We need an oak sideboard dresser in the Arts and Crafts manner for our dining-room range.
Customers will serve food from it and keep china, glasses, cutlery, linen and pots in it. We expect to sell 40 a year.

1. It stands against a wall, on a length of 2050 mm. It is no higher than 2000 mm and comes no more than 620 mm into the room, handles included.
2. The serving surface is 850 to 1100 mm high. Dishes 250 mm tall must fit beneath whatever is above it. A strip at least 230 mm deep along the front stays open overhead.
3. It stores 320 mm plates behind solid doors, and glasses of 85 mm diameter, two deep, behind coloured leaded glass. Drawers take cutlery trays 350 mm long. Pots 220 mm high stand in the open.
4. It carries 50 kg on the serving surface, and 20 kg on each shelf and cupboard floor. Nothing sags more than 1 in 200 of its span.
5. Each drawer carries 10 kg. With 5 kg in it, it draws out at least 300 mm, with no more than 40 N over that distance. A handle survives a 150 N jerk.
6. All doors open at least 110 degrees and lock, with one key for all. The free edge of an open lower door takes 200 N downward.
7. Rooms vary from 35 to 65% relative humidity over the year. Nothing may bind or split.
8. With everything open, it must not topple under a 250 N forward pull at 1600 mm height. Customers' walls are brick or timber stud.
9. For our van, no section may be taller than 1100 mm. Total empty mass is no more than 130 kg.
10. A floor sweeper 120 mm high must pass beneath.

**Design reasoning**

**Plates below, glasses above**

The plates set the depth of the base and the serving strip sets the depth of whatever stands on it. I first try plates in the upper cupboards too. With a 22 mm back, a 22 mm door, 13 mm behind for a fixing and a 35 mm cornice, 320 mm plates take 412 mm. Even at the full 620 mm that leaves 208 mm of open strip, and the brief wants 230. So plates go in the base and only glasses go above. The upper cabinets are 240 mm deep, with 196 mm clear behind the doors.

Cabinets standing straight on the worktop would leave no room for dishes beneath them. I raise them on four turned columns, 300 mm high, with a boarded back behind. This also gives the natural split: a base 965 mm high and an upper section of 805 mm. A one-piece dresser of 1770 mm fails the van limit.

Across the width I place two cupboards, each 425 mm clear between posts, and a 670 mm centre bay with two drawers over an open pot shelf. Using the full 2050 mm would put the door hinges 96 mm inside the ends, while a 421 mm door opened to 110 degrees reaches 421 x sin 20° = 144 mm past its hinge, into whatever stands beside. At 1830 mm overall the open doors stay within the length. One worktop board, 179 x 22 mm, then spans 708 mm between side rails. Under 500 N at its middle it sags 500 x 708³ / (48 x 11,000 x 158,800) = 2.1 mm, before the neighbouring boards help.

Eight oak posts, 60 mm square, carry the base and taper to 38 mm at the feet. Each column stands over a side rail, not over a post. I allow 400 N per column for a badly loaded cabinet, its share of the niche and its own weight. The bending moment is 400 x 151 x 244 / 395 = 37,300 N·mm. On the 35 mm of rail above its panel groove that gives 8 MPa, which is low for oak, as it breaks at about 90.

**Half a metre of oak that moves**

I take 1.5% movement across the grain over the year, so ±0.75% if we build at mid-humidity. A solid slab door 421 mm wide would grow 3.2 mm and jam in a 2 mm gap. Framed doors grow only by their two 70 mm stiles, about 1 mm, while the panel floats in its grooves on foam spacers.

The same rule sets the other clearances. The worktop is fixed at the rear, and its front screws run in slots with 6 mm each way, where it needs 3.4 mm. Drawers have 2.5 mm overhead and 1.5 mm a side. The end panels, floors, cupboard shelves, cabinet sides and backs are oak-faced plywood, which hardly moves. The floors are glued at the front only, with 4 mm free behind. The cabinets' solid tops, 218 mm deep, move 218 x 0.75% = 1.6 mm over their plywood sides, and the long shelf moves likewise beneath them, so the sides too are glued to both at the front only.

**A drawer drawn past its rail**

Steel slides would run more easily, but they would show in an open drawer of this style. I use waxed beech runners, with a centre guide that keeps the drawer straight when only one ring is pulled. A turn button on the drawer's back stops it at 384 mm and, turned level, lets it out.

The lower drawer is the worst. It weighs about 5 kg, so 100 N with 5 kg in it, and starts at 20 N with friction of 0.2. At 300 mm out, its centre of gravity is 94 mm ahead of the rail's front edge, and its rear bears up against the frame above. With sides that end 12 mm behind the drawer's back, 170 mm of drawer would be left behind the edge, and the pull would be 20 x (1 + 2 x 94 / 170) = 42 N. A base at the full 620 mm depth would allow a drawer 67 mm longer and bring the 42 N down to about 32 N, but it would add oak to a piece that has little mass to spare. Instead, the sides alone run on to 37 mm behind the drawer's back, 5 mm short of the panel behind, and a bottom of poplar plywood keeps the drawer to 5 kg. That leaves 195 mm behind the edge, and the pull on both rings is 20 x (1 + 2 x 94 / 195) = 39 N. At the stop it is about 84 N.

The 39 N is too near the limit to trust before a trial drawer has passed. It assumes 0.2 even where the drawer tips on the rail's stained oak, not on waxed beech. One ring alone also presses the drawer against its centre guide and will take more than 40 N, so the drawers need slipperier faces before release, and both ways are then to be tested. Polyethylene strips are the likely choice, but glue doesn't hold on them, so their fixing has to be worked out, and the model doesn't have them.

The fronts join the pine sides with three half-blind dovetails a side. The brass rings hang from a cast plate held by an M4 stud.

**Doors, keys and coloured glass**

Each door hangs on two 50 mm brass butts. With 200 N on the free edge of a lower door, its hinges, 559 mm apart, each see about 150 N sideways and 100 N down, or 90 N a screw. The door's tenons are 35 mm long for the same load.

Each upper door holds sixteen panes of 3 mm glass in lead came, behind screwed oak beads, so a broken light can be taken out. The cupboard locks are bought left- and right-handed, keyed alike, and throw 8 mm across the 2 mm gap. Upper doors have no ring and are drawn open by the key.

**It cannot stand up to that pull alone**

250 N at 1600 mm is 400 N·m. Against about 1220 N of weight, the centre of gravity would have to lie 328 mm behind the front feet, or within 173 mm of the back. With doors and drawers open I expect it further forward. So the dresser must be screwed to the wall: two 5 mm screws through the top back rail at 1690 mm, driven from inside the cabinets through a 13 mm packer. They share 237 N. Screws, packer and plugs are added on site, the plugs to suit brick. In a stud wall both screws must bite in studs, so our van's crew find the studs, and drill and countersink the rail there, with a packer behind each screw. On either wall they fix the dresser before they leave. Studs 600 mm apart can miss the 455 mm of rail inside each cabinet; the screws then go through the same rail in the niche, with their heads covered.

**Making forty a year**

This volume suits saws, a router and drilling jigs. Posts, rails and stiles come from planed stock with one groove width, and the mortises are chiselled square. Solid panels are glued up from boards under 200 mm wide. Plywood is sawn and routed, and oak veneer, not in the model yet, is to cover the cupboard shelves' front edges. Cornice, beads and the long back rails are run as mouldings, so each keeps one section along its length. Columns are turned from 58 mm squares. Pull plates and rings are lost-wax castings and their posts are turned. Hinges, locks, catches, came, glass, dowels and screws are bought. Screws are brass or stainless, since plain steel stains oak.

The ends and partitions are glued first, then the drawer frames. The front and back rails join these, trapping floors, shelves and backs, and the worktop is screwed on from below. The upper back frame is glued round its boards and panels. The cabinets are built on the long shelf and screwed to that frame, then cornice and columns follow. The upper section drops into the worktop on its columns' four dowels and is held by four screws up into the columns and two battens behind. Drawers and doors come last.

**Against the brief**

1. Size: met, 1830 x 1770 mm, and 553 mm from the wall over the pulls.
2. Serving: met. The surface is at 965 mm, with 300 mm under the shelf and 262 mm of strip clear of the cornice.
3. Storage: met. Base shelves are 470 mm deep, glass cupboards 196 mm, drawers 418 mm inside, and the pot opening is 249 mm high under the apron, less only at the two small brackets in its corners.
4. Sag: met by calculation. The worktop is worst at 2.1 mm in 708 mm; the long shelf, with 20 kg at mid-span, sags under 0.7 mm. The pot shelf, in plywood half as stiff as oak, sags under 1.4 mm, where 670 / 200 = 3.35 mm is allowed. Joint strength is to be tested.
5. Drawers: stroke met at 384 mm. Force not shown with both rings pulled, since 39 N at 300 mm on the lower drawer is just under the 40 N allowed and rests on an assumed friction, and missed with one ring alone. Slipperier faces must be added, and a trial drawer must then prove both ways before release. The 10 kg load is to be tested on the 6 mm bottom, and the 150 N jerk through the whole joint.
6. Doors: angle met, about 185 degrees where there is room beside. One key: met. The 200 N load is to be tested at the hinge screws.
7. Humidity: clearances of doors, drawers and panels met by calculation. Doors need 1 of their 2 mm, the taller drawer 171.5 x 0.75% = 1.3 of 2.5 mm, and the niche panel at most 550 x 0.75% = 4.1 of 6 mm. Missed at the cabinets' plywood sides, which stand tight between stiles and back frame while the solid tops and long shelf shrink by up to 1.6 mm. The sides must be cut that much shorter at the back, and their rear dowels must stand dry in slots in the long shelf, as they would otherwise hold it. The model shows neither. Splitting is also to be tested, because the apron and the back rails, up to 148 mm wide, are glued across the grain.
8. Toppling: to be tested on both wall types. Unfixed, it fails.
9. Sections: met, 965 mm at most. Mass: not proven, about 124 kg by calculation where 130 kg is allowed. With solid end panels, floors, cupboard shelves and cabinet sides it would be 141.5 kg, and these are about 29 kg of that. So they are oak-faced poplar plywood, at some cost in wear, repair and stiffness, with the end panels flat, since cutting raised fields would bare the poplar. At 450 kg/m³ against oak's 750, four end panels of 414 x 732 x 6 mm weigh 3.3 kg instead of 9.7, and the rest saves 19.7 x 300 / 750 = 7.9 kg. The backs and drawer bottoms, in poplar plywood too instead of one of 680 kg/m³, save 8.5 x 230 / 680 = 2.9 kg. That leaves 141.5 - 6.4 - 7.9 - 2.9 = about 124 kg. Some 92 kg of it is solid oak, and oak 7% denser would add 6.4 kg and break the limit, so one must be weighed before release.
10. Sweeper: met, 140 mm under the side rails.

design.py (build123d, millimetres) builds the pieces and their assembly, and ends with product, the parts list, where each made piece names the folder of its shop programs. Its other words: bodies: what moves as one, the first standing still; joins: how the copies of a body hold; joints: a tree, each at 0 in the pose drawn; stops: copies that meet at the end of a range; followers: pushed along until they touch; order: each copy with the way it comes from, and how far; show: about six seconds of the product at work; carries: the load of its use; yearly: how many are made in a year; spec: the ratings, loads, sizes and flows of such a product. Part 1 of 2:

FILE: design.py
"""Oak sideboard dresser with two leaded glass cabinets. The back plane is y = 0."""
from math import atan, degrees, radians, sqrt, tan

from build123d import *

WIDTH, HEIGHT, DEPTH = 1830, 1770, 550
SIDES = (-1, 1)
X, Y, Z = Vector(1, 0, 0), Vector(0, 1, 0), Vector(0, 0, 1)

# Framing. Arrises are broken by sanding, and drawn sharp
# Solid oak over 200 wide is edge-glued from narrower boards; panels and cabinet tops are drawn as one
FRAME, BEVEL = 22, 5  # thickness of stiles and rails, chamfer round their panels
PLY, FIT, PLAY = 6, 0.2, 0.5  # thin panels and tenons, glue fit, room at a groove's floor
SLOT, CHEEK = PLY + FIT, (FRAME - PLY) / 2
GROOVE, TENON, HAUNCH = 10, 22, 10  # groove depth, tenon length, its outer shoulder
STUB = GROOVE - PLAY  # tongues and stub tenons
FLOAT, SPACER_L = 3, 50  # room for a solid panel to swell, and the foam strips that keep it centred
FIELD_MARGIN, FIELD_RISE, FIELD_STEP = 32, 5, 3
DOWEL = (8, 30)  # diameter and length
SCREW, BACK_SCREW, SHORT_SCREW, SMALL_SCREW = (4, 45), (3.5, 45), (4, 30), (3, 16)
WASHER = (4.3, 12, 1)  # ISO 7093 M4: bore, outside, thickness
PILOT = 0.7  # a pilot hole's share of its screw's diameter

# Worktop
BATTEN_T, BATTEN_W, BATTEN_L = 13, 60, 400  # they tie the upper section to the base
BATTEN_SCREWS = (-160, -80, 80, 160)
WORKTOP_Z, WORKTOP_T, WORKTOP_R, WORKTOP_CORNER, EASE = 965, 22, 6, 10, 3
BOARD, BOARD_DOWELS = (DEPTH - BATTEN_T) / 3, (-750, -250, 250, 750)  # three boards, dowelled edge to edge
TOP_SCREW_X, TOP_SLOT = 140, 12

# Carcass
POST, INNER_X, OUTER_X, FRONT = 60, 365, 850, -515
POST_H, FOOT_H, FOOT = WORKTOP_Z - WORKTOP_T, 140, 38
CUPBOARD, CENTRE = OUTER_X - INNER_X - POST, 2 * INNER_X - POST  # clear widths
CUPBOARD_X, MID_Y = (INNER_X + OUTER_X) / 2, FRONT / 2
SPAN = -FRONT - 2 * POST  # between front and rear posts
RAIL_D, REAR_SET = 45, 15  # cross rails; the rear ones stand in front of the back
RAIL_TENON, TOP_TENON = 15, 15  # thickness; height in the top rails, while the others are as high as their rails
HEAD_Z, FLOOR_Z, RAIL_UNDER = 916, 203, 170
BRACKET, BRACKET_R = 27, 21
FLOOR_T, FLOOR_LAP, SWELL = 18, 12, 4  # floors and shelves have SWELL of room behind
SIDE_RAIL = 45
SIDE_LOW, SIDE_HIGH = FLOOR_Z - FLOOR_T, POST_H - SIDE_RAIL
SHELF_Z, SHELF_T = 585, 18
SHELF_Y = FRONT + FRAME + 3  # clear of the shut door
BEARER_H = 30
BEARER_X, BEARER_Z = (PLY + FRAME) / 2 + PLAY, SHELF_Z - SHELF_T - BEARER_H / 2
APRON_TIP_Z, APRON_NOSE = 386, 16  # the rounded tips of the apron's brackets
APRON_COVE, APRON_LIP, APRON_DOWEL = 40, 10, 18  # a bracket's cove, its square end, and its dowel below its top

# Drawers
DRAWER_OPENINGS, DRAWER_OUT = (152, 174), (152, 285)
DRAWER_Z = (HEAD_Z - DRAWER_OPENINGS[0], HEAD_Z - sum(DRAWER_OPENINGS) - FRAME)
WEB_Z = [HEAD_Z + FRAME / 2] + [z - FRAME / 2 for z in DRAWER_Z]  # origins of the cross rails
LOW_Z = RAIL_UNDER + FRAME / 2
RAIL_TENONS = [(RAIL_UNDER - BRACKET, FLOOR_Z), (HEAD_Z, HEAD_Z + TOP_TENON)] + [(z - FRAME, z) for z in DRAWER_Z]
APRON_Z = APRON_TIP_Z + APRON_NOSE + APRON_COVE + APRON_LIP
APRON_H = DRAWER_Z[1] - FRAME - APRON_Z
SIDE_GAP, HEAD_GAP = 1.5, 2.5  # beside a drawer, and over it, where it swells
DRAWER_W, DRAWER_H = CENTRE - 2 * SIDE_GAP, [h - HEAD_GAP for h in DRAWER_OPENINGS]
DRAWER_T = 12
DRAWER_L, BACK_T, BACK_SET, BOTTOM_Z, HOUSING = 495, 18, 37, 12, 5  # the sides run on behind the back, which eases the pull of a drawer far out
TAIL, TAIL_L, TAIL_ANGLE, TAIL_R, TAIL_EDGE, TAILS = 36, 12, 14, 2, 25, 3  # half-blind dovetails
SEAT_X, TAIL_BIT, RUN_OUT = DRAWER_W / 2 - DRAWER_T + HOUSING, 14, (7, 2.5)  # the sockets' floor, their cutter, the recess where their rounding ends
BOTTOM_W, BOTTOM_L = DRAWER_W - 2 * (DRAWER_T - HOUSING + FIT), DRAWER_L - FRAME - BACK_SET + HOUSING - FIT
INSIDE_W, INSIDE_L = DRAWER_W - 2 * DRAWER_T, DRAWER_L - FRAME - BACK_SET - BACK_T
LINER_T, LINER_R, LINER_UP = 0.5, 1, 90
RUNNER_W, RUNNER_L = 35, -FRONT - REAR_SET - 2 * RAIL_D
RUNNER_Y = MID_Y - REAR_SET / 2
GUIDE_W, GUIDE_UP, TRACK_H, CHANNEL_W = 20, 15, 7, 44
TRACK_Y, CHANNEL_L = (FRONT + FRAME + 1, RUNNER_Y + RUNNER_L / 2), INSIDE_L + BACK_T
STOP, STOP_X = (40, 20, 8), 250
BUTTON, BUTTON_X, BUTTON_DROP, BUTTON_SCREW = (18, 10, 50), 50, 12, (4, 25)  # turn button in a drawer's back
WAVE_WASHER, WAVE_GAP = (4.3, 9, 0.5), 0.7  # DIN 137 M4, drawn flat: it keeps the button stiff
BUTTON_Y = FRAME + INSIDE_L - WAVE_GAP - BUTTON[1]
STROKE = BUTTON_Y - RAIL_D  # until the button meets the rail above

# Upper section
COLUMN, COLUMN_H = 58, 300
LEDGE_T, LEDGE_OVER, NICHE_Y = 25, 12, -195
LEDGE_Z = WORKTOP_Z + COLUMN_H
CORNICE_H, CORNICE_OUT = 50, 35
CABINET_Y, CABINET_Z, CABINET_TOP = -240, LEDGE_Z + LEDGE_T, HEIGHT - CORNICE_H
CABINET_W, CABINET_H, CABINET_D = CUPBOARD + 2 * POST, CABINET_TOP - CABINET_Z, -CABINET_Y - FRAME
CABINET_T, CABINET_TONGUE = 16, 8
TONGUE_IN = CABINET_T - PLY / 2  # the tongues are flush with a side's inner face
GLUE_BLOCK = (20, 60, 20)
COLUMN_Y = CABINET_Y + COLUMN / 2
HEAD_DOWELS, FOOT_PLAY = (-15, 15), 1  # two dowels keep a column square; room round the one in its foot
COLUMN_SCREW, COLUMN_SCREW_X = (4, 50), 18  # up through the worktop, beside the side rail
SIDE_DOWELS, LEDGE_DOWELS, BACK_SCREW_X = (-140, -35), (-150, 150), 170  # under a cabinet side, from its back; in a shelf front
WALL_SCREW, WALL_SCREW_X, WALL_SCREW_Z = (5, 80), 410, 1690  # against tipping, driven on site from inside each cabinet
BACK_X, BACK_STILE = OUTER_X + POST / 2, 74
OPENING_X = (392, BACK_X - BACK_STILE)
BOARDED_Z, PANEL_Z = (1040, 1197), (1345, 1662)
BACK_RAILS = [(WORKTOP_Z, BOARDED_Z[0]), (BOARDED_Z[1], PANEL_Z[0]), (PANEL_Z[1], HEIGHT)]
BACK_DOWELS = [z for low, high in BACK_RAILS for z in (low + 24, high - 24)]
MATCH_BOARD, MATCH_BOARDS, VEE = 69, (6, 9), 2  # width, count in a side and the centre field, chamfer at the joints
LAP = 8  # the boards are half-lapped, with room to swell at each joint
BOARDED_X, NICHE_X = MATCH_BOARDS[1] * MATCH_BOARD / 2, 268
# Column outline: radius, height, blend. The beads and coves repeat at the top.
COLUMN_TRIM = [(23, 33, 1.5), (30, 38.5, 3.5), (20.5, 44.5, 1.5), (26.5, 49.5, 3), (12.5, 61.5, 8), (29, 75, 3.5), (17, 84, 1.5)]
COLUMN_VASE = [(31, 95, 14), (17, 150, 90), (28.5, 203, 12)]
POMMEL = (42, 22)

# Doors
GAP = 2  # all round
DOOR_W, DOOR_H, GLAZED_H = CUPBOARD - 2 * GAP, HEAD_Z - FLOOR_Z - 2 * GAP, CABINET_H - 2 * GAP
DOOR_Z, GLAZED_Z = (HEAD_Z + FLOOR_Z) / 2, CABINET_Z + CABINET_H / 2
DOOR_STILE, DOOR_RAIL, GLAZED_STILE, GLAZED_RAIL = 70, 65, 60, 55
DOOR_TENON, DOOR_STOP_UP = 35, 100
DOOR_ANGLES = (80, 97, 79, 100)  # base left and right, glazed left and right
PANEL_W, PANEL_H = DOOR_W - 2 * DOOR_STILE, DOOR_H - 2 * DOOR_RAIL
SIGHT_W, SIGHT_H = DOOR_W - 2 * GLAZED_STILE, GLAZED_H - 2 * GLAZED_RAIL
REBATE, BEAD_H, BEAD_SPLAY = 10, 8, 10
BEAD_SCREW, BEAD_SCREW_AT, BEAD_SCREW_UP = (2, 20), 100, 4.5  # square to the splay, so that the driver clears the glass
CAME, BORDER, CAME_T, HEART = 6, 12, 5.4, 1.2
GLASS, GLASS_ROOM, CHANNEL = 3, 0.5, 3.6  # rolled glass is up to 3.5 thick; it lies on the outer leaf, and cement fills the rest
PITCH_X, PITCH_Z = [(s + 2 * REBATE - 2 * PLAY - BORDER) / 4 for s in (SIGHT_W, SIGHT_H)]
LIGHT_Y, BEAD_Y = (CAME_T - PLY) / 2, CAME_T - PLY / 2
# Pane colours, rows from the top, each from the hinge to the lock
COLOURS = {"a": ("amber", "#c99a2e"), "p": ("pink", "#a8384f"), "b": ("blue", "#1f62cc"), "g": ("green", "#1f8563"), "l": ("lilac", "#6652b8"), "o": ("olive", "#6c7a35")}
LIGHTS = ["pgpb bpgo lobp bopl".split(), "apbg lagl poob olpg".split()]

# Brassware
HINGE_L, LEAF_W, LEAF_T, KNUCKLE, PIVOT_OUT = 50, 17, 1.5, 5.5, 3  # 50 x 40 butt hinge
HINGE_IN, HINGE_SCREWS = 75, (-15, 15)
LOCK_L, LOCK_W, LOCK_EDGE, LOCK_UP = 76, 44, 15, (10, 26)  # cut cupboard lock; above the middle of base and glazed doors
CASE_L, CASE_T, KEY_X, THROW = 40, 12, 25, 8
BOLT_W, BOLT_T, BOLT_Y = 16, 4, 6  # the bolt lies BOLT_Y from the door's inner face
KEY_PIN, KEY_BIT, TALON_Z = 4.5, (2.4, 9.5), 7.5
KEYHOLE, ESCUTCHEON_T, ESCUTCHEON_D = (KEY_BIT[1] + KEY_PIN + 0.5, KEY_PIN + 0.5), 1, 5
CATCH, CATCH_L, CATCH_X, BALL, BALL_OUT = 8, 12, 15, 6, 1.8  # ball catch in a door's foot
STRIKE, STRIKE_H, STRIKE_PEG, DIMPLE = 11, 1.3, (6, 7), 4
LOCK_SCREWS = [(x, z) for x in (12, 34) for z in (-30, 30)]
PULL_X, PULL_DROP = 170, 50  # on the drawers; below the lock on the base doors
PETAL, LOBE, LOBE_AT, LOBE_ANGLE, BOSS, BOSS_H = 37, 5.8, 27, 9.5, 22, 20
LUG, LUG_UP = (11, 26, 3), 5  # behind the plate, let into the wood so that it cannot turn
RING_R, RING_WIRE, RING_BEAD, JOURNAL, JOURNAL_L, JOURNAL_DROP = 25, 5.5, 7.5, 5, 26, 6
JOURNAL_OUT = BOSS_H - JOURNAL / 2 - 0.3  # the ring hangs well clear of the wood
RING_BACK = 2.9  # the beads are flat behind, where the gate is cut off
CAP, CAP_H, CAP_RIM = 18, 5, 1
STUD, STUD_PITCH, STUD_L, STUD_THREAD = 4, 0.7, BOSS_H + FRAME, 12  # M4 stud
NECK, NECK_D, NECK_L = 5, 6.5, 5  # square neck under the cap: across flats, across corners, length
NUT_WELL = (14, 8)  # washer and nut lie below the inner face


def block(x, y, z, mode=Mode.ADD):
    """A box between three pairs of coordinates; a single number is a size about the origin."""
    spans = [s if isinstance(s, tuple) else (-s / 2, s / 2) for s in (x, y, z)]
    with Locations(tuple(sum(s) / 2 for s in spans)):
        Box(*[abs(b - a) for a, b in spans], mode=mode)


def recess(at, face, long, wide, deep, along=Z):
    """A routed groove or recess, with the cutter's round corners."""
    with BuildSketch(Plane(at, x_dir=along, z_dir=face)) as outline:
        if wide <= SLOT:
            SlotOverall(long, wide)
        else:
            RectangleRounded(long, wide, SLOT / 2)
    extrude(outline.sketch, -deep, mode=Mode.SUBTRACT)


def mortise(at, face, wide, thick=PLY, long=TENON):
    """Square-cornered, so that the tenon bears on its edges as well as its cheeks."""
    with Locations(Plane(at, x_dir=Z, z_dir=face)):
        Box(wide + FIT, thick + FIT, long + 1, align=(Align.CENTER, Align.CENTER, Align.MAX), mode=Mode.SUBTRACT)


def bore(at, face, d, deep):
    with Locations(Plane(at, z_dir=face)):
        Cylinder(d / 2, deep, align=(Align.CENTER, Align.CENTER, Align.MAX), mode=Mode.SUBTRACT)


def dowel_hole(at, face):
    bore(at, face, DOWEL[0], DOWEL[1] / 2 + 1)


def screw_hole(at, face, screw, deep):
    with Locations(Plane(at, z_dir=face)):
        CounterSinkHole(screw[0] / 2 + 0.25, screw[0], deep, counter_sink_angle=90)


def pilot(at, face, screw, under=0):
    """For a screw that first passes through a piece of thickness under."""
    bore(at, face, round(PILOT * screw[0], 1), screw[1] - under + PLAY)


def stopped_bevel(at, face, long):
    """The chamfer on a stile's edge, which runs out round where it meets the rails."""
    with BuildSketch(Plane(at, x_dir=Z, z_dir=-face)) as outline:
        SlotCenterToCenter(long - 2, 2 * BEVEL + 2)
    extrude(outline.sketch, BEVEL + 0.5, taper=45, mode=Mode.SUBTRACT)


def hinge_recesses(x, front, z, face, door_h):
    for up in SIDES:
        at = Vector(x, front, z + up * (door_h / 2 - HINGE_IN))
        recess(at, face, HINGE_L + FIT, 2 * LEAF_W + FIT, LEAF_T)
        for dz in HINGE_SCREWS:
            pilot(at + (0, FRAME / 2, dz), face, SMALL_SCREW)


def bolt_mortise(x, front, z, face):
    recess((x, front + FRAME - BOLT_Y, z), face, BOLT_W + 8, SLOT, THROW + 1)


def pull_seat(at, up):
    """In an outer face: the recess for a pull's lug and the hole for its stud; behind, the well for its nut."""
    recess(Vector(at) + up * LUG_UP, -Y, LUG[1] + 2 * PLAY, LUG[0] + PLAY, LUG[2] + PLAY)
    bore(at, -Y, STUD + 0.5, FRAME)
    bore(Vector(at) + Y * FRAME, Y, *NUT_WELL)


def strike_hole(at):
    bore(at, Z, STRIKE_PEG[0], STRIKE_PEG[1] + PLAY)


def board(long, wide, thick):
    with BuildPart() as p:
        Box(long, wide, thick)
    return p.part


def panel(wide, high):
    """Veneered plywood for an opening of this size, with a tongue's width all round."""
    with BuildPart() as p:
        Box(wide + 2 * STUB, PLY, high + 2 * STUB)
    return p.part


def fielded_panel(wide, high):
    """The flat tongue stands FLOAT out of the groove, so that the bevel stays clear as it swells."""
    with BuildPart() as p:
        Box(wide + 2 * (GROOVE - FLOAT), PLY, high + 2 * (GROOVE - FLOAT))
        with BuildSketch(Plane.XZ.offset(PLY / 2)):
            Rectangle(wide - 2 * FLOAT, high - 2 * FLOAT)
        with BuildSketch(Plane.XZ.offset(PLY / 2 + FIELD_RISE)):
            Rectangle(wide - 2 * FIELD_MARGIN, high - 2 * FIELD_MARGIN)
        loft(ruled=True)
        extrude(p.faces().sort_by(Axis.Y)[0], FIELD_STEP)
    return p.part


def make_panel_spacer():
    return board(SPACER_L, PLY, FLOAT)  # as squeezed in the groove


def tenoned_rail(long, wide, tenon=TENON, bevel=0):
    """A frame rail along x, with its grooved edge down on z = 0."""
    with BuildPart() as p:
        block(long, FRAME, (0, wide))
        if bevel:
            chamfer(p.edges().filter_by(Axis.X).group_by(Axis.Z)[0], bevel)
        block(long, SLOT, (0, GROOVE), Mode.SUBTRACT)
        block(long + 2 * tenon, PLY, (GROOVE, wide - HAUNCH))
    return p.part


# ---------------------------------------------------------------- carcass
def post(way, inner, rear):
    """Its outer face looks to -y, and the cupboard lies toward way * x."""
    face, half = X * way, POST / 2
    rail_y = -half + RAIL_D / 2 + (REAR_SET if rear else 0)
    with BuildPart() as p:
        with BuildSketch():
            Rectangle(FOOT, FOOT)
        with BuildSketch(Plane.XY.offset(FOOT_H)):
            Rectangle(POST, POST)
        loft(ruled=True)
        chamfer(p.edges().group_by(Axis.Z)[0], EASE)
        block(POST, POST, (FOOT_H, POST_H))
        recess((0, half, (SIDE_LOW + SIDE_HIGH) / 2), Y, SIDE_HIGH - SIDE_LOW + 2 * GROOVE + SLOT, SLOT, GROOVE)
        for z in (SIDE_LOW - SIDE_RAIL / 2, SIDE_HIGH + SIDE_RAIL / 2):
            mortise((0, half, z), Y, SIDE_RAIL - GROOVE - HAUNCH)
        dowel_hole((way * BEARER_X, half, BEARER_Z), Y)
        for side, tenons in [(face, RAIL_TENONS[:2]), (-face, RAIL_TENONS)][:1 + inner]:
            for low, high in tenons:
                mortise(side * half + (0, rail_y, (low + high) / 2), side, high - low, RAIL_TENON)
            if rear:
                recess(side * half + (0, REAR_SET - PLY / 2 - half, POST_H), side, 2 * (POST_H - RAIL_UNDER) + SLOT, SLOT, GROOVE)
        if inner and not rear:
            mortise((-way * half, FRAME / 2 - half, APRON_Z + APRON_H / 2), -face, APRON_H - 2 * HAUNCH)
            dowel_hole((-way * half, FRAME / 2 - half, APRON_Z - APRON_DOWEL), -face)
            bolt_mortise(way * half, -half, DOOR_Z + LOCK_UP[0], face)
        if not inner and not rear:
            hinge_recesses(way * half, -half, DOOR_Z, face, DOOR_H)
        if not inner and rear:
            for dz in BATTEN_SCREWS[:2]:
                pilot((0, -half, WORKTOP_Z + dz), -Y, SHORT_SCREW, BATTEN_T)
    return p.part


def make_front_corner_post(side):
    return post(-side, inner=False, rear=False)


def make_front_inner_post(side):
    return post(side, inner=True, rear=False)


def make_rear_corner_post(side):
    return post(side, inner=False, rear=True)


def make_rear_inner_post(side):
    return post(-side, inner=True, rear=True)


def make_side_rail():
    return tenoned_rail(SPAN, SIDE_RAIL)


def make_side_panel():
    """Flat, since a raised field would cut through the oak face."""
    return panel(SPAN, SIDE_HIGH - SIDE_LOW)


def make_bearer():
    with BuildPart() as p:
        block(SPAN, FRAME, BEARER_H)
        for s in SIDES:
            dowel_hole((s * SPAN / 2, 0, 0), X * s)
    return p.part


def cross_rail(long, high, tenon_high=TOP_TENON, grooved=False):
    """A rail between two posts, with its underside FRAME / 2 below the origin; the runners' groove is in its inner edge."""
    with BuildPart() as p:
        block(long, RAIL_D, (-FRAME / 2, high - FRAME / 2))
        block(long + 2 * TENON, RAIL_TENON, (-FRAME / 2, tenon_high - FRAME / 2))
        if grooved:
            block(long, (RAIL_D / 2 - GROOVE, RAIL_D / 2), SLOT, Mode.SUBTRACT)
    return p.part


def make_front_top_rail():
    """Its screws run in slots, so that the worktop can move."""
    with BuildPart() as p:
        add(cross_rail(CUPBOARD, POST_H - HEAD_Z))
        for s in SIDES:
            recess((s * TOP_SCREW_X, 0, -FRAME / 2), -Z, TOP_SLOT + SCREW[0] + PLAY, SCREW[0] + PLAY, POST_H - HEAD_Z, along=Y)
            with BuildSketch(Plane((s * TOP_SCREW_X, 0, -FRAME / 2), x_dir=Y, z_dir=Z)):
                SlotCenterToCenter(TOP_SLOT, 2 * SCREW[0])
            extrude(amount=SCREW[0] / 2, taper=45, mode=Mode.SUBTRACT)
    return p.part


def make_rear_top_rail():
    with BuildPart() as p:
        add(cross_rail(CUPBOARD, POST_H - HEAD_Z))
        for s in SIDES:
            screw_hole((s * TOP_SCREW_X, 0, -FRAME / 2), -Z, SCREW, POST_H - HEAD_Z)
    return p.part


def make_centre_top_rail():
    return cross_rail(CENTRE, POST_H - HEAD_Z, grooved=True)


def make_drawer_rail():
    return cross_rail(CENTRE, FRAME, FRAME, grooved=True)


def bottom_rail(long):
    bottom, top = [z - LOW_Z for z in RAIL_TENONS[0]]
    with BuildPart() as p:
        block(long, RAIL_D, (bottom, top))
        block(long + 2 * TENON, RAIL_TENON, (bottom, top))
        with BuildSketch(Plane.XZ):
            with Locations((0, bottom)):
                RectangleRounded(long - 2 * (BRACKET - BRACKET_R), 2 * BRACKET, BRACKET_R)
        extrude(amount=RAIL_D / 2, both=True, mode=Mode.SUBTRACT)
        block(long, (RAIL_D / 2 - FLOOR_LAP, RAIL_D / 2), (top - FLOOR_T, top), Mode.SUBTRACT)
    return p.part


def make_cupboard_bottom_rail():
    return bottom_rail(CUPBOARD)

def make_front_bottom_rail(side):
    with BuildPart() as p:
        add(bottom_rail(CUPBOARD))
        strike_hole((side * (CATCH_X - DOOR_W / 2), (FRAME - RAIL_D) / 2, FLOOR_Z - LOW_Z))
    return p.part


def make_centre_bottom_rail():
    return bottom_rail(CENTRE)


def make_apron():
    with BuildPart() as p:
        block(CENTRE, FRAME, APRON_H)
        block(CENTRE + 2 * TENON, PLY, APRON_H - 2 * HAUNCH)
    return p.part


def make_apron_bracket():
    """A cove over a rounded tip, about the corner of post and apron. Its grain stands upright, like the post's."""
    reach, waist = APRON_NOSE + APRON_COVE, -APRON_LIP - APRON_COVE
    with BuildPart() as p:
        with BuildSketch(Plane.XZ):
            with BuildLine():
                Polyline((0, waist - APRON_NOSE), (0, 0), (-reach, 0), (-reach, -APRON_LIP))
                RadiusArc((-reach, -APRON_LIP), (-APRON_NOSE, waist), APRON_COVE)
                RadiusArc((-APRON_NOSE, waist), (0, waist - APRON_NOSE), -APRON_NOSE)
            make_face()
        extrude(amount=FRAME / 2, both=True)
        dowel_hole((0, 0, -APRON_DOWEL), X)
    return p.part

def deck(bay, front, rear, thick):
    """Oak-faced plywood, face grain along x, notched round four posts. Its room runs from y = front to rear, and its top is z = 0."""
    with BuildPart() as p:
        with BuildSketch() as plan:
            with Locations((0, -SWELL / 2)):
                Rectangle(bay + POST - PLY - 2 * PLAY, SPAN - 2 - SWELL)
            with Locations((0, (front + rear - SWELL) / 2 - MID_Y)):
                Rectangle(bay - 2, rear - front - SWELL)
            fillet([v for v in plan.vertices() if abs(v.X) < bay / 2 and abs(v.Y) < SPAN / 2], SLOT / 2)
        extrude(amount=-thick)
    return p.part


def floor(bay):
    """Glued into the front rail's rebate only; it lies dry on the side rails and in the rear rebate."""
    return deck(bay, FRONT + RAIL_D - FLOOR_LAP, -REAR_SET - RAIL_D + FLOOR_LAP, FLOOR_T)


def make_cupboard_floor():
    return floor(CUPBOARD)


def make_pot_shelf():
    return floor(CENTRE)


def make_cupboard_shelf():
    return deck(CUPBOARD, SHELF_Y, -REAR_SET - 1, SHELF_T)


def make_cupboard_back():
    return board(CUPBOARD + 2 * STUB, PLY, POST_H - RAIL_UNDER)


def make_centre_back():
    return board(CENTRE + 2 * STUB, PLY, POST_H - RAIL_UNDER)


def make_runner():
    with BuildPart() as p:
        block(RUNNER_W, RUNNER_L, FRAME)
        block(RUNNER_W, RUNNER_L + 2 * STUB, PLY)
    return p.part


def make_side_guide():
    return board(GUIDE_W, SPAN - 2, FRAME + GUIDE_UP)


def make_centre_guide():
    return board(GUIDE_W, TRACK_Y[1] - TRACK_Y[0], TRACK_H)


def make_stop_block():
    return board(*STOP)


def worktop_board(number):
    """Board 0, 1 or 2 from the back. They share the top's origin, in the middle of its rear edge, and its rounded front and ends."""
    rear, front = -number * BOARD, -(number + 1) * BOARD
    with BuildPart() as p:
        block(WIDTH, (-3 * BOARD, 0), WORKTOP_T)
        fillet(p.edges().filter_by(Axis.Z).group_by(Axis.Y)[0], WORKTOP_CORNER)
        fillet([e for e in p.edges() if e.center().Y < -1 and abs(e.center().Z) > 1], WORKTOP_R)
        block(2 * WIDTH, (front, rear), 2 * WORKTOP_T, Mode.INTERSECT)
        for x in BOARD_DOWELS:
            if number < 2:
                dowel_hole((x, front, 0), -Y)
            if number > 0:
                dowel_hole((x, rear, 0), Y)
        for x, y in TOP_SCREWS:
            if front < y < rear:
                pilot((x, y, -WORKTOP_T / 2), -Z, SCREW, POST_H - HEAD_Z)
        if number == 1:
            for x, way in zip(POSTS_X, INWARD):
                bore((x, COLUMN_Y, WORKTOP_T / 2), Z, DOWEL[0] + FOOT_PLAY, DOWEL[1] / 2 + 1)
                bore((x + way * COLUMN_SCREW_X, COLUMN_Y, WORKTOP_T / 2), Z, COLUMN_SCREW[0] + FOOT_PLAY, WORKTOP_T)
    return p.part


def make_worktop_rear_board():
    return worktop_board(0)


def make_worktop_middle_board():
    return worktop_board(1)


def make_worktop_front_board():
    return worktop_board(2)


# ---------------------------------------------------------------- drawers
def tail_heights(high):
    return [TAIL_EDGE + i * (high - 2 * TAIL_EDGE) / (TAILS - 1) for i in range(TAILS)]


def tail_root(wide):
    """Half the neck of a tail that is this wide at its tip."""
    return wide / 2 - TAIL_L * tan(radians(TAIL_ANGLE))


def tails(high, wide):
    """The row of dovetails in (y, z), rooted on the front's inner face."""
    # Tails and pins are rounded alike where they meet
    with BuildSketch() as row:
        with Locations((FRAME, 0)):
            Rectangle(1, high, align=Align.MIN)
        for z in tail_heights(high):
            Polygon((FRAME, z + tail_root(wide)), (FRAME - TAIL_L, z + wide / 2), (FRAME - TAIL_L, z - wide / 2), (FRAME, z - tail_root(wide)), align=None)
        fillet([v for v in row.vertices() if abs(v.X - FRAME) < FIT and 1 < v.Y < high - 1], TAIL_R)
    return row.sketch


def make_drawer_front(k):
    """Drawer pieces share one origin: the middle of the front's lower outer edge. k is 0 for the upper drawer."""
    high = DRAWER_H[k]
    with BuildPart() as p:
        block(DRAWER_W, (0, FRAME), (0, high))
        block(DRAWER_W, (FRAME - HOUSING, FRAME), (BOTTOM_Z - FIT / 2, BOTTOM_Z + PLY + FIT / 2), Mode.SUBTRACT)
        for s in SIDES:
            pull_seat((s * PULL_X, 0, high / 2), Z)
            extrude(Plane.YZ.offset(s * SEAT_X) * tails(high, TAIL + FIT), DRAWER_T, dir=X * s, mode=Mode.SUBTRACT)
            # Each tail seats on its socket's floor; the cutters run on past it at both flanks, where the side covers them
            for z, t in [(z, t) for z in tail_heights(high) for t in SIDES]:
                with Locations(Plane((s * SEAT_X, FRAME - TAIL_L, z + t * (TAIL + FIT - TAIL_BIT) / 2), x_dir=X * s, z_dir=Y)):
                    Cone(TAIL_BIT / 2, tail_root(TAIL_BIT), TAIL_L, align=(Align.CENTER, Align.CENTER, Align.MIN), mode=Mode.SUBTRACT)
                bore((s * SEAT_X, FRAME, z + t * (tail_root(TAIL + FIT) - PLAY)), Y, *RUN_OUT)
    return p.part


def make_drawer_side(k, side):
    high, outer = DRAWER_H[k], side * DRAWER_W / 2
    inner, housed = outer - side * DRAWER_T, side * SEAT_X
    back = FRAME + INSIDE_L
    with BuildPart() as p:
        block((inner, outer), (FRAME, DRAWER_L), (0, high))
        extrude(Plane.YZ.offset(housed) * tails(high, TAIL), DRAWER_T - HOUSING, dir=X * side)
        block((inner, housed), (FRAME, DRAWER_L), (BOTTOM_Z - FIT / 2, BOTTOM_Z + PLY + FIT / 2), Mode.SUBTRACT)
        block((inner, housed), (back - FIT / 2, back + BACK_T + FIT / 2), (0, high), Mode.SUBTRACT)  # the back is housed, where a joiner would dovetail it
    return p.part


def make_drawer_back(k):
    with BuildPart() as p:
        block(BOTTOM_W, (FRAME + INSIDE_L, DRAWER_L - BACK_SET), (BOTTOM_Z + PLY, DRAWER_H[k]))
        pilot((BUTTON_X, FRAME + INSIDE_L, DRAWER_H[k] - BUTTON_DROP), -Y, BUTTON_SCREW, BUTTON[1] + WAVE_GAP)
    return p.part


def make_turn_button():
    """Upright, it stops the drawer at the rail above; turned level, it lets the drawer out."""
    with BuildPart() as p:
        block(BUTTON[0], (0, BUTTON[1]), BUTTON[2])
        screw_hole((0, 0, 0), -Y, BUTTON_SCREW, BUTTON[1])
    return p.part


def make_drawer_bottom():
    return board(BOTTOM_W, BOTTOM_L, PLY)


def make_drawer_channel():
    with BuildPart() as p:
        block(CHANNEL_W, CHANNEL_L, (1, BOTTOM_Z))
        block(GUIDE_W + PLAY, CHANNEL_L, (1, TRACK_H + 1), Mode.SUBTRACT)
    return p.part


def make_drawer_liner():
    """Paper, turned up at both sides and the back. Its front edge lies on y = 0."""
    half, long, fold = INSIDE_W / 2 - PLAY, INSIDE_L - PLAY, LINER_R + LINER_T
    with BuildPart() as p:
        block(2 * half, (0, long), (0, LINER_UP))
        fillet(p.edges().group_by(Axis.Z)[0].sort_by(Axis.Y)[1:], fold)
        offset(amount=-LINER_T, openings=[p.faces().sort_by(Axis.Z)[-1], p.faces().sort_by(Axis.Y)[0]])
        for s in SIDES:
            block((s * (half - 2 * fold), s * half), (long - 2 * fold, long), (0, LINER_UP), Mode.SUBTRACT)
    return p.part


# ---------------------------------------------------------------- upper section
def column_outline():
    upper = [(r, COLUMN_H - z, blend) for r, z, blend in reversed(COLUMN_TRIM)]
    turns = COLUMN_TRIM + COLUMN_VASE + upper
    with BuildLine(Plane.XZ) as outline:
        FilletPolyline(POMMEL, *[t[:2] for t in turns], (POMMEL[0], COLUMN_H - POMMEL[1]), radius=[t[2] for t in turns])
    return outline.line


def make_column():
    with BuildPart() as p:
        block(COLUMN, COLUMN, (0, COLUMN_H))
        waste = Wire(column_outline().edges()).close()
        revolve(Face(waste), Axis.Z, mode=Mode.SUBTRACT)
        dowel_hole((0, 0, 0), -Z)
        pilot((COLUMN_SCREW_X, 0, 0), -Z, COLUMN_SCREW, WORKTOP_T + WASHER[2])
        for x in HEAD_DOWELS:
            dowel_hole((x, 0, COLUMN_H), Z)
    return p.part


def make_back_stile(side):
    """Its inner edge lies on x = 0, its foot on z = 0."""
    with BuildPart() as p:
        block((0, side * BACK_STILE), FRAME, (0, HEIGHT - WORKTOP_Z))
        for low, high in (BOARDED_Z, PANEL_Z):
            z = (low + high) / 2 - WORKTOP_Z
            recess((0, 0, z), -X * side, high - low + 2 * GROOVE + SLOT, SLOT, GROOVE)
            stopped_bevel((-side, -FRAME / 2, z), -Y, high - low)
        for z in BACK_DOWELS:
            dowel_hole((0, 0, z - WORKTOP_Z), -X * side)
        for dz in BATTEN_SCREWS[2:]:
            pilot((side * (OUTER_X - OPENING_X[1]), FRAME / 2, dz), Y, SHORT_SCREW, BATTEN_T)
    return p.part


def back_rail(number):
    """Rail 0, 1 or 2 from below, with its lower edge on z = 0."""
    # Dowelled to the stiles
    low, high = BACK_RAILS[number]
    long = 2 * OPENING_X[1]
    with BuildPart() as p:
        block(long, FRAME, (0, high - low))
        for z in [[high - low], [0, high - low], [0]][number]:
            chamfer(p.edges().filter_by(Axis.X).filter_by_position(Axis.Z, z, z).sort_by(Axis.Y)[0], BEVEL)
            block(long, SLOT, (z - GROOVE, z + GROOVE), Mode.SUBTRACT)
        for z in BACK_DOWELS[2 * number:2 * number + 2]:
            for s in SIDES:
                dowel_hole((s * long / 2, 0, z - low), X * s)
        for x, z in BACK_SCREWS:
            if low < z < high:
                screw_hole((x, FRAME / 2, z - low), Y, BACK_SCREW, FRAME)
        if low < WALL_SCREW_Z < high:
            for s in SIDES:
                screw_hole((s * WALL_SCREW_X, -FRAME / 2, WALL_SCREW_Z - low), -Y, WALL_SCREW, FRAME)
    return p.part


def make_back_bottom_rail():
    return back_rail(0)


def make_back_middle_rail():
    return back_rail(1)


def make_back_top_rail():
    return back_rail(2)


def muntin(wide, long):
    """Its front shoulders are scribed over the rails' chamfers."""
    with BuildPart() as p:
        with BuildSketch(Plane.YZ):
            Polygon((-FRAME / 2, 0), (FRAME / 2, 0), (FRAME / 2, long / 2), (PLY / 2, long / 2), (PLY / 2, long / 2 + STUB),
                    (-PLY / 2, long / 2 + STUB), (-PLY / 2, long / 2 + BEVEL - CHEEK), (-FRAME / 2, long / 2 + BEVEL), align=None)
            mirror(about=Plane.XZ)
        extrude(amount=wide / 2, both=True)
        for s in SIDES:
            block((s * (wide / 2 - GROOVE), s * wide / 2), SLOT, long + 2 * STUB, Mode.SUBTRACT)
            stopped_bevel((s * (wide / 2 + 1), -FRAME / 2, 0), -Y, 2 * long)
    return p.part


def make_lower_muntin():
    return muntin(OPENING_X[0] - BOARDED_X, BOARDED_Z[1] - BOARDED_Z[0])


def make_upper_muntin():
    return muntin(OPENING_X[0] - NICHE_X, PANEL_Z[1] - PANEL_Z[0])


def match_board(last):
    """It covers x = 0 to MATCH_BOARD; its left lap lies behind its neighbour, or in the frame's groove."""
    high = BOARDED_Z[1] - BOARDED_Z[0] + 2 * STUB
    with BuildPart() as p:
        block((PLAY - LAP, MATCH_BOARD + (LAP if last else 0) - PLAY), PLY, high)
        block((-LAP, PLAY), (-PLY / 2, FIT / 2), high, Mode.SUBTRACT)
        if not last:
            block((MATCH_BOARD - LAP - PLAY, MATCH_BOARD), (-FIT / 2, PLY / 2), high, Mode.SUBTRACT)
        chamfer(p.edges().filter_by(Axis.Z).group_by(Axis.Y)[0].sort_by(Axis.X)[:1 if last else 2], VEE)
    return p.part


def make_match_board():
    return match_board(False)


def make_end_match_board():
    return match_board(True)


def make_cabinet_back():
    return panel(OPENING_X[1] - OPENING_X[0], PANEL_Z[1] - PANEL_Z[0])


def make_niche_panel():
    return fielded_panel(2 * NICHE_X, PANEL_Z[1] - PANEL_Z[0])


def make_long_shelf():
    """One board under both cabinets and the niche, where its edge is chamfered. Its rear edge lies on y = 0."""
    front = NICHE_Y + FRAME
    with BuildPart() as p:
        block(2 * (BACK_X + LEDGE_OVER), (front, 0), LEDGE_T)
        with Locations([(0, front, s * LEDGE_T / 2) for s in SIDES]):
            Box(CENTRE - 2 * LEDGE_OVER, EASE * sqrt(2), EASE * sqrt(2), rotation=(45, 0, 0), mode=Mode.SUBTRACT)
        for x, z in BACK_SCREWS:
            if z < CABINET_Z:
                pilot((x, 0, 0), Y, BACK_SCREW, FRAME)
        for x in LEDGE_DOWELS_X:
            dowel_hole((x, front, 0), -Y)
        for x in CABINET_SIDES_X:
            for y in SIDE_DOWELS:
                dowel_hole((x, y, LEDGE_T / 2), Z)
    return p.part


def make_shelf_front(side):
    """Glued along the long shelf's edge, y = 0, it brings the shelf forward under a cabinet."""
    with BuildPart() as p:
        block(CABINET_W + 2 * LEDGE_OVER, (CABINET_Y - LEDGE_OVER - NICHE_Y, 0), LEDGE_T)
        chamfer(p.edges().filter_by(Axis.X).group_by(Axis.Y)[0], EASE - 1)
        for x in LEDGE_DOWELS:
            dowel_hole((x, 0, 0), Y)
        for s in SIDES:
            for x in HEAD_DOWELS:
                dowel_hole((s * (CUPBOARD + POST) / 2 + x, COLUMN_Y - NICHE_Y, -LEDGE_T / 2), -Z)
        strike_hole((side * (CATCH_X - DOOR_W / 2), CABINET_Y + FRAME / 2 - NICHE_Y, LEDGE_T / 2))
    return p.part


def make_cabinet_top():
    """The housings for the sides are open at the back."""
    with BuildPart() as p:
        block(CABINET_W, (-CABINET_D, 0), FRAME)
        for s in SIDES:
            recess((s * (CABINET_W / 2 - TONGUE_IN), 0, -FRAME / 2), -Z, 2 * (CABINET_D - FRAME + CABINET_TONGUE) + SLOT, SLOT, GROOVE, along=Y)
            pilot((s * BACK_SCREW_X, 0, 0), Y, BACK_SCREW, FRAME)
    return p.part


def make_cabinet_side(side):
    """Tongued into top and stile, and dowelled to the long shelf. Top and shelf are solid and move, so it is glued to them at the front only. Its outer face looks toward side * x."""
    inner = -side * CABINET_T / 2
    with BuildPart() as p:
        block(CABINET_T, (FRAME - CABINET_D, 0), (0, CABINET_H))
        block((inner, inner + side * PLY), (FRAME - CABINET_D - CABINET_TONGUE + PLAY, 0), (0, CABINET_H + STUB))
        for y in SIDE_DOWELS:
            dowel_hole((0, y, 0), -Z)
    return p.part


def cabinet_stile(way):
    """The door opening lies toward way * x; the groove behind takes the cabinet side."""
    x = -way * (POST / 2 - TONGUE_IN)
    with BuildPart() as p:
        block(POST, FRAME, CABINET_H)
        block((x - SLOT / 2, x + SLOT / 2), (FRAME / 2 - CABINET_TONGUE, FRAME / 2), CABINET_H, Mode.SUBTRACT)
    return p.part


def make_cabinet_outer_stile():
    with BuildPart() as p:
        add(cabinet_stile(-1))
        hinge_recesses(-POST / 2, -FRAME / 2, 0, -X, GLAZED_H)
    return p.part


def make_cabinet_inner_stile(side):
    with BuildPart() as p:
        add(cabinet_stile(side))
        bolt_mortise(side * POST / 2, -FRAME / 2, LOCK_UP[1], X * side)
    return p.part


def mitred(section, long, start, end):
    """A moulding along x whose length at y = 0 is long; each end grows toward -y if its mitre is 1, and shrinks if -1."""
    with BuildPart() as p:
        extrude(section, long, both=True)
        split(bisect_by=Plane((-long / 2, 0, 0), z_dir=(1, -start, 0)))
        split(bisect_by=Plane((long / 2, 0, 0), z_dir=(-1, -end, 0)))
    return p.part


def cornice(long, start, end):
    with BuildSketch(Plane.YZ) as section:
        with BuildLine():
            Polyline((3 - CORNICE_OUT, CORNICE_H), (0, CORNICE_H), (0, 0), (-6, 0), (-6, 6))
            RadiusArc((-6, 6), (-12, 13), 7)  # ovolo
            Polyline((-12, 13), (-15, 13), (-15, 18))
            RadiusArc((-15, 18), (-29, 36), -20)  # cove
            Polyline((-29, 36), (-29, 39), (3 - CORNICE_OUT, 39))
            ThreePointArc((3 - CORNICE_OUT, 39), (-CORNICE_OUT, 44.5), (3 - CORNICE_OUT, CORNICE_H))  # nose
        make_face()
    return mitred(section.sketch, long, start, end)


def make_front_cornice():
    return cornice(CABINET_W, 1, 1)


def make_niche_cornice():
    return cornice(CENTRE, -1, -1)


def make_outer_cornice(side):
    return cornice(-CABINET_Y, *(1, 0)[::side])


def make_inner_cornice(side):
    return cornice(CABINET_D, -side, side)


def make_glue_block():
    return board(*GLUE_BLOCK)


def make_batten():
    with BuildPart() as p:
        block(BATTEN_W, (0, BATTEN_T), BATTEN_L)
        for z in BATTEN_SCREWS:
            screw_hole((0, BATTEN_T, z), Y, SHORT_SCREW, BATTEN_T)
    return p.part


# ---------------------------------------------------------------- doors
# Door pieces are drawn for a right-hand door. The left-hand door is the same, upside down, but for its lock stile.
def door_stile(way):
    """Its inner edge lies on x = 0, and the wood toward way * x."""
    with BuildPart() as p:
        block((0, way * DOOR_STILE), FRAME, DOOR_H)
        recess((0, 0, 0), -X * way, PANEL_H + 2 * GROOVE + SLOT, SLOT, GROOVE)
        for s in SIDES:
            mortise((0, 0, s * (PANEL_H + DOOR_RAIL) / 2), -X * way, DOOR_RAIL - GROOVE - HAUNCH, long=DOOR_TENON)
            stopped_bevel((-way, s * FRAME / 2, 0), Y * s, PANEL_H)
    return p.part

def bead_screws(bead):
    """Where the two screws' heads lie, in a bead at this place."""
    head = Pos(0, BEAD_SCREW_UP * tan(radians(BEAD_SPLAY)) - REBATE, BEAD_SCREW_UP) * Rot(X=90 - BEAD_SPLAY)
    return [bead * Pos(s * BEAD_SCREW_AT) * head for s in SIDES]


def bead_pilots(bead):
    for screw in bead_screws(bead):
        pilot(screw.position, Plane(screw).z_dir, BEAD_SCREW)


def glazed_stile(way):
    with BuildPart() as p:
        block((0, way * GLAZED_STILE), FRAME, GLAZED_H)
        block((0, way * REBATE), (-PLY / 2, FRAME / 2), GLAZED_H, Mode.SUBTRACT)
        for s in SIDES:
            mortise((way * REBATE, FIT / 2, s * (SIGHT_H + GLAZED_RAIL) / 2), -X * way, GLAZED_RAIL - REBATE - HAUNCH)
        bead_pilots(HAND[way] * Pos(REBATE, BEAD_Y) * Rot(-90, 0, -90))
    return p.part

def lock_recess(edge, z, down):
    """Lets the lock into the inner face and the edge; the keyhole's slot points toward down * z."""
    recess((edge, FRAME / 2, z), Y, LOCK_L + FIT, 2 * LOCK_W + FIT, LEAF_T)
    recess((edge, FRAME / 2, z), Y, CASE_L + 3, 2 * LOCK_W + FIT, CASE_T + PLAY)
    recess((edge, FRAME / 2, z), -X, LOCK_L + FIT, 2 * LOCK_EDGE + FIT, LEAF_T)
    recess((edge + KEY_X, -FRAME / 2, z + down * KEY_BIT[1] / 2), -Y, *[size + 2 * ESCUTCHEON_T + FIT for size in KEYHOLE], FRAME - CASE_T)
    for x, dz in LOCK_SCREWS:
        pilot((edge + x, FRAME / 2, z + dz), Y, SMALL_SCREW)


def catch_hole(edge, high, down):
    bore((edge + CATCH_X, 0, down * high / 2), Z * down, CATCH, CATCH_L)


def make_door_hinge_stile():
    with BuildPart() as p:
        add(door_stile(1))
        hinge_recesses(DOOR_STILE, -FRAME / 2, 0, X, DOOR_H)
    return p.part


def make_door_lock_stile(side):
    with BuildPart() as p:
        add(door_stile(-1))
        lock_recess(-DOOR_STILE, side * LOCK_UP[0], -side)
        catch_hole(-DOOR_STILE, DOOR_H, -side)
        pull_seat((-DOOR_STILE / 2, -FRAME / 2, side * (LOCK_UP[0] - PULL_DROP)), Z * side)
    return p.part


def make_door_rail():
    return tenoned_rail(PANEL_W, DOOR_RAIL, DOOR_TENON, BEVEL)


def make_door_panel():
    return fielded_panel(PANEL_W, PANEL_H)  # fielded outside like the niche panel


def make_glazed_hinge_stile():
    with BuildPart() as p:
        add(glazed_stile(1))
        hinge_recesses(GLAZED_STILE, -FRAME / 2, 0, X, GLAZED_H)
    return p.part


def make_glazed_lock_stile(side):
    with BuildPart() as p:
        add(glazed_stile(-1))
        lock_recess(-GLAZED_STILE, side * LOCK_UP[1], -side)
        catch_hole(-GLAZED_STILE, GLAZED_H, -side)
    return p.part


def make_glazed_rail():
    """With a short shoulder in front and a long one in the rebate."""
    with BuildPart() as p:
        block(SIGHT_W, (-FRAME / 2, -PLY / 2), (0, GLAZED_RAIL))
        block(SIGHT_W + 2 * REBATE, (-PLY / 2, FRAME / 2), (REBATE, GLAZED_RAIL))
        block(SIGHT_W + 2 * (REBATE + TENON), PLY, (REBATE, GLAZED_RAIL - HAUNCH))
        bead_pilots(Pos(0, BEAD_Y, REBATE) * Rot(-90, 0, 180))
    return p.part


def bead(sight):
    """Its back lies on y = 0 and its foot on the came; it stands just below the door's face."""
    with BuildSketch(Plane.YZ) as section:
        Polygon((0, 0), (0, BEAD_H), (BEAD_H * tan(radians(BEAD_SPLAY)) - REBATE, BEAD_H), (-REBATE, 0), align=None)
    length = mitred(section.sketch, sight + 2 * REBATE, -1, -1)
    with BuildPart() as p:
        add(length)
        for screw in bead_screws(Pos()):
            screw_hole(screw.position, Plane(screw).z_dir, BEAD_SCREW, 2 * REBATE)
    return p.part


def make_upright_bead():
    return bead(SIGHT_H)


def make_cross_bead():
    return bead(SIGHT_W)


def came(long, wide):
    """A length of lead H section along x, cut with a lead knife."""
    with BuildPart() as p:
        block(long, CAME_T, wide)
        for s in SIDES:
            block(long, CHANNEL, (s * HEART / 2, s * wide / 2), Mode.SUBTRACT)
    return p.part


def make_upright_border_came():
    return came(4 * PITCH_Z + BORDER, BORDER)


def make_cross_border_came():
    return came(4 * PITCH_X - BORDER, BORDER)


def make_upright_came():
    return came(4 * PITCH_Z - BORDER, CAME)


def make_inner_cross_came():
    return came(PITCH_X - CAME, CAME)


def make_outer_cross_came():
    return came(PITCH_X - (CAME + BORDER) / 2, CAME)


def make_pane():
    return board(PITCH_X - HEART - 2 * GLASS_ROOM, GLASS, PITCH_Z - HEART - 2 * GLASS_ROOM)


# ---------------------------------------------------------------- brassware
def pull_flower():
    """A flower of five two-lobed petals, lying on z = 0 with one petal toward +y. The ring's journal lies in the slot, the post's neck in the notch above it."""
    with BuildPart() as lobe:
        with BuildSketch(Plane.XZ):
            with BuildLine():
                flank = Polyline((BOSS / 4, 0), (BOSS / 4, LOBE / 2), (LOBE_AT - 1, LOBE))
                TangentArc(flank @ 1, (LOBE_AT + LOBE, 0), tangent=flank % 1)
                Line((LOBE_AT + LOBE, 0), (BOSS / 4, 0))
            make_face()
        revolve(axis=Axis.X)
    with BuildPart() as petal:
        with Locations([Rot(Z=s * LOBE_ANGLE) for s in SIDES]):
            add(lobe.part.rotate(Axis.X, 180))
        with Locations(Plane.YZ.offset(LOBE_AT)):
            Cone(LOBE - 1, 1, PETAL - LOBE_AT, rotation=(0, 0, -90), align=(Align.CENTER, Align.CENTER, Align.MIN))
        split(bisect_by=Plane.XY)
    with BuildPart() as p:
        with PolarLocations(0, 5, start_angle=90):
            add(petal.part)
        Cylinder(BOSS / 2, BOSS_H, align=(Align.CENTER, Align.CENTER, Align.MIN))
        with BuildSketch(Plane.YZ):
            with Locations((-JOURNAL_DROP, BOSS_H)):
                SlotCenterToCenter(2 * (BOSS_H - JOURNAL_OUT), JOURNAL + PLAY, rotation=90)
        extrude(amount=BOSS / 2, both=True, mode=Mode.SUBTRACT)
        block(NECK + PLAY, (-JOURNAL_DROP, (NECK + PLAY) / 2), (BOSS_H - NECK_L - PLAY, BOSS_H), Mode.SUBTRACT)
        with BuildSketch():
            with Locations((0, LUG_UP)):
                RectangleRounded(*LUG[:2], SLOT / 2)
        extrude(amount=-LUG[2])
    return p.part


def make_pull_plate():
    with BuildPart() as p:
        add(pull_flower())
        bore((0, 0, BOSS_H), Z, STUD + 0.2, BOSS_H + LUG[2])
    return p.part


def make_pull_ring():
    """It hangs toward -y from its journal on the x axis, and is beaded at the bottom."""
    drop = sqrt(RING_R**2 - (JOURNAL_L / 2)**2)
    gap = degrees(atan(JOURNAL_L / 2 / drop))
    with BuildPart() as p:
        with BuildSketch(Plane((JOURNAL_L / 2, 0, 0), z_dir=(drop, -JOURNAL_L / 2, 0))):
            Circle(RING_WIRE / 2)
        revolve(axis=Axis((0, -drop, 0), -Z), revolution_arc=360 - 2 * gap)
        with Locations([(s * JOURNAL_L / 2, 0, 0) for s in SIDES]):
            Sphere(RING_WIRE / 2 + 0.4, rotation=(0, 0, 90))
        Cylinder(JOURNAL / 2, JOURNAL_L, rotation=(0, 90, 0))
        with Locations((0, -drop, 0)):
            with PolarLocations(RING_R, 5, start_angle=246, angular_range=60):
                Sphere(RING_BEAD / 2)
        split(bisect_by=Plane.XY.offset(-RING_BACK))
    return p.part


def make_pull_post():
    with BuildPart() as p:
        with BuildSketch(Plane.XZ):
            with BuildLine():
                Polyline((0, CAP_H), (0, -STUD_L), (STUD / 2 - 0.5, -STUD_L), (STUD / 2, 0.5 - STUD_L), (STUD / 2, -NECK_L),
                         (NECK_D / 2, -NECK_L), (NECK_D / 2, 0), (CAP / 2, 0), (CAP / 2, CAP_RIM))
                TangentArc((0, CAP_H), (CAP / 2, CAP_RIM), tangent=(1, 0))
            make_face()
        revolve(axis=Axis.Z)
        with BuildSketch():
            Circle(NECK_D)
            Rectangle(NECK, NECK, mode=Mode.SUBTRACT)
        extrude(amount=-NECK_L, mode=Mode.SUBTRACT)
    return p.part


def hinge_leaf(way):
    """Half of a butt hinge, shut, about its pin; the leaf toward +x has three knuckles and the pin."""
    knuckle = HINGE_L / 5
    with BuildPart() as p:
        with BuildSketch(Plane.YZ.offset(way * GAP / 2)) as leaf:
            Rectangle(PIVOT_OUT + LEAF_W, HINGE_L, align=(Align.MIN, Align.CENTER))
            fillet(leaf.vertices().group_by(Axis.X)[-1], SLOT / 2)
        extrude(amount=way * LEAF_T)
        Cylinder(KNUCKLE / 2, HINGE_L)
        with Locations([(0, 0, i * knuckle) for i in ((-1, 1) if way > 0 else (-2, 0, 2))]):
            Cylinder(KNUCKLE / 2 + 0.15, knuckle + 0.1, mode=Mode.SUBTRACT)
        if way > 0:
            Cylinder(1.25, HINGE_L)
        else:
            Cylinder(1.3, HINGE_L, mode=Mode.SUBTRACT)
        for z in HINGE_SCREWS:
            screw_hole((way * GAP / 2, PIVOT_OUT + FRAME / 2, z), -X * way, SMALL_SCREW, LEAF_T)
    return p.part


def make_hinge_frame_leaf():
    return hinge_leaf(1)


def make_hinge_door_leaf():
    return hinge_leaf(-1)


def make_lock_case(side):
    """About the corner of the door's edge and inner face; lever and spring stay undrawn.
    Locks are handed: the bolt's tail lies above the key's pin, toward side * z, and the keyhole below it."""
    bolt_y = (-BOLT_Y - BOLT_T / 2 - 0.1, -BOLT_Y + BOLT_T / 2 + 0.1)
    with BuildPart() as p:
        with BuildSketch(Plane.XZ) as plate:
            Rectangle(LOCK_W, LOCK_L, align=(Align.MIN, Align.CENTER))
            fillet(plate.vertices().group_by(Axis.X)[-1], SLOT / 2)
        extrude(amount=LEAF_T)
        with BuildSketch(Plane.YZ) as selvedge:
            Rectangle(LOCK_EDGE, LOCK_L, align=(Align.MAX, Align.CENTER))
            fillet(selvedge.vertices().group_by(Axis.X)[0], SLOT / 2)
        extrude(amount=LEAF_T)
        block((0, LOCK_W - 1), (-CASE_T, 0), CASE_L)
        block((0, KEY_X), bolt_y, BOLT_W + FIT, Mode.SUBTRACT)
        block((LEAF_T, LOCK_W - 3), bolt_y, (side * (TALON_Z - 0.1), side * (2 * TALON_Z + 0.1)), Mode.SUBTRACT)
        bore((KEY_X, bolt_y[0], 0), -Y, 2 * KEY_BIT[1] + 1, BOLT_T + FIT)
        bore((KEY_X, -CASE_T, 0), -Y, KEY_PIN + 0.1, CASE_T - 1)
        block((KEY_X - KEY_BIT[0] / 2 - 0.2, KEY_X + KEY_BIT[0] / 2 + 0.2), (-CASE_T, -BOLT_Y), (0, -side * (KEY_BIT[1] + 0.5)), Mode.SUBTRACT)
        for x, z in LOCK_SCREWS:
            screw_hole((x, 0, z), Y, SMALL_SCREW, LEAF_T)
    return p.part
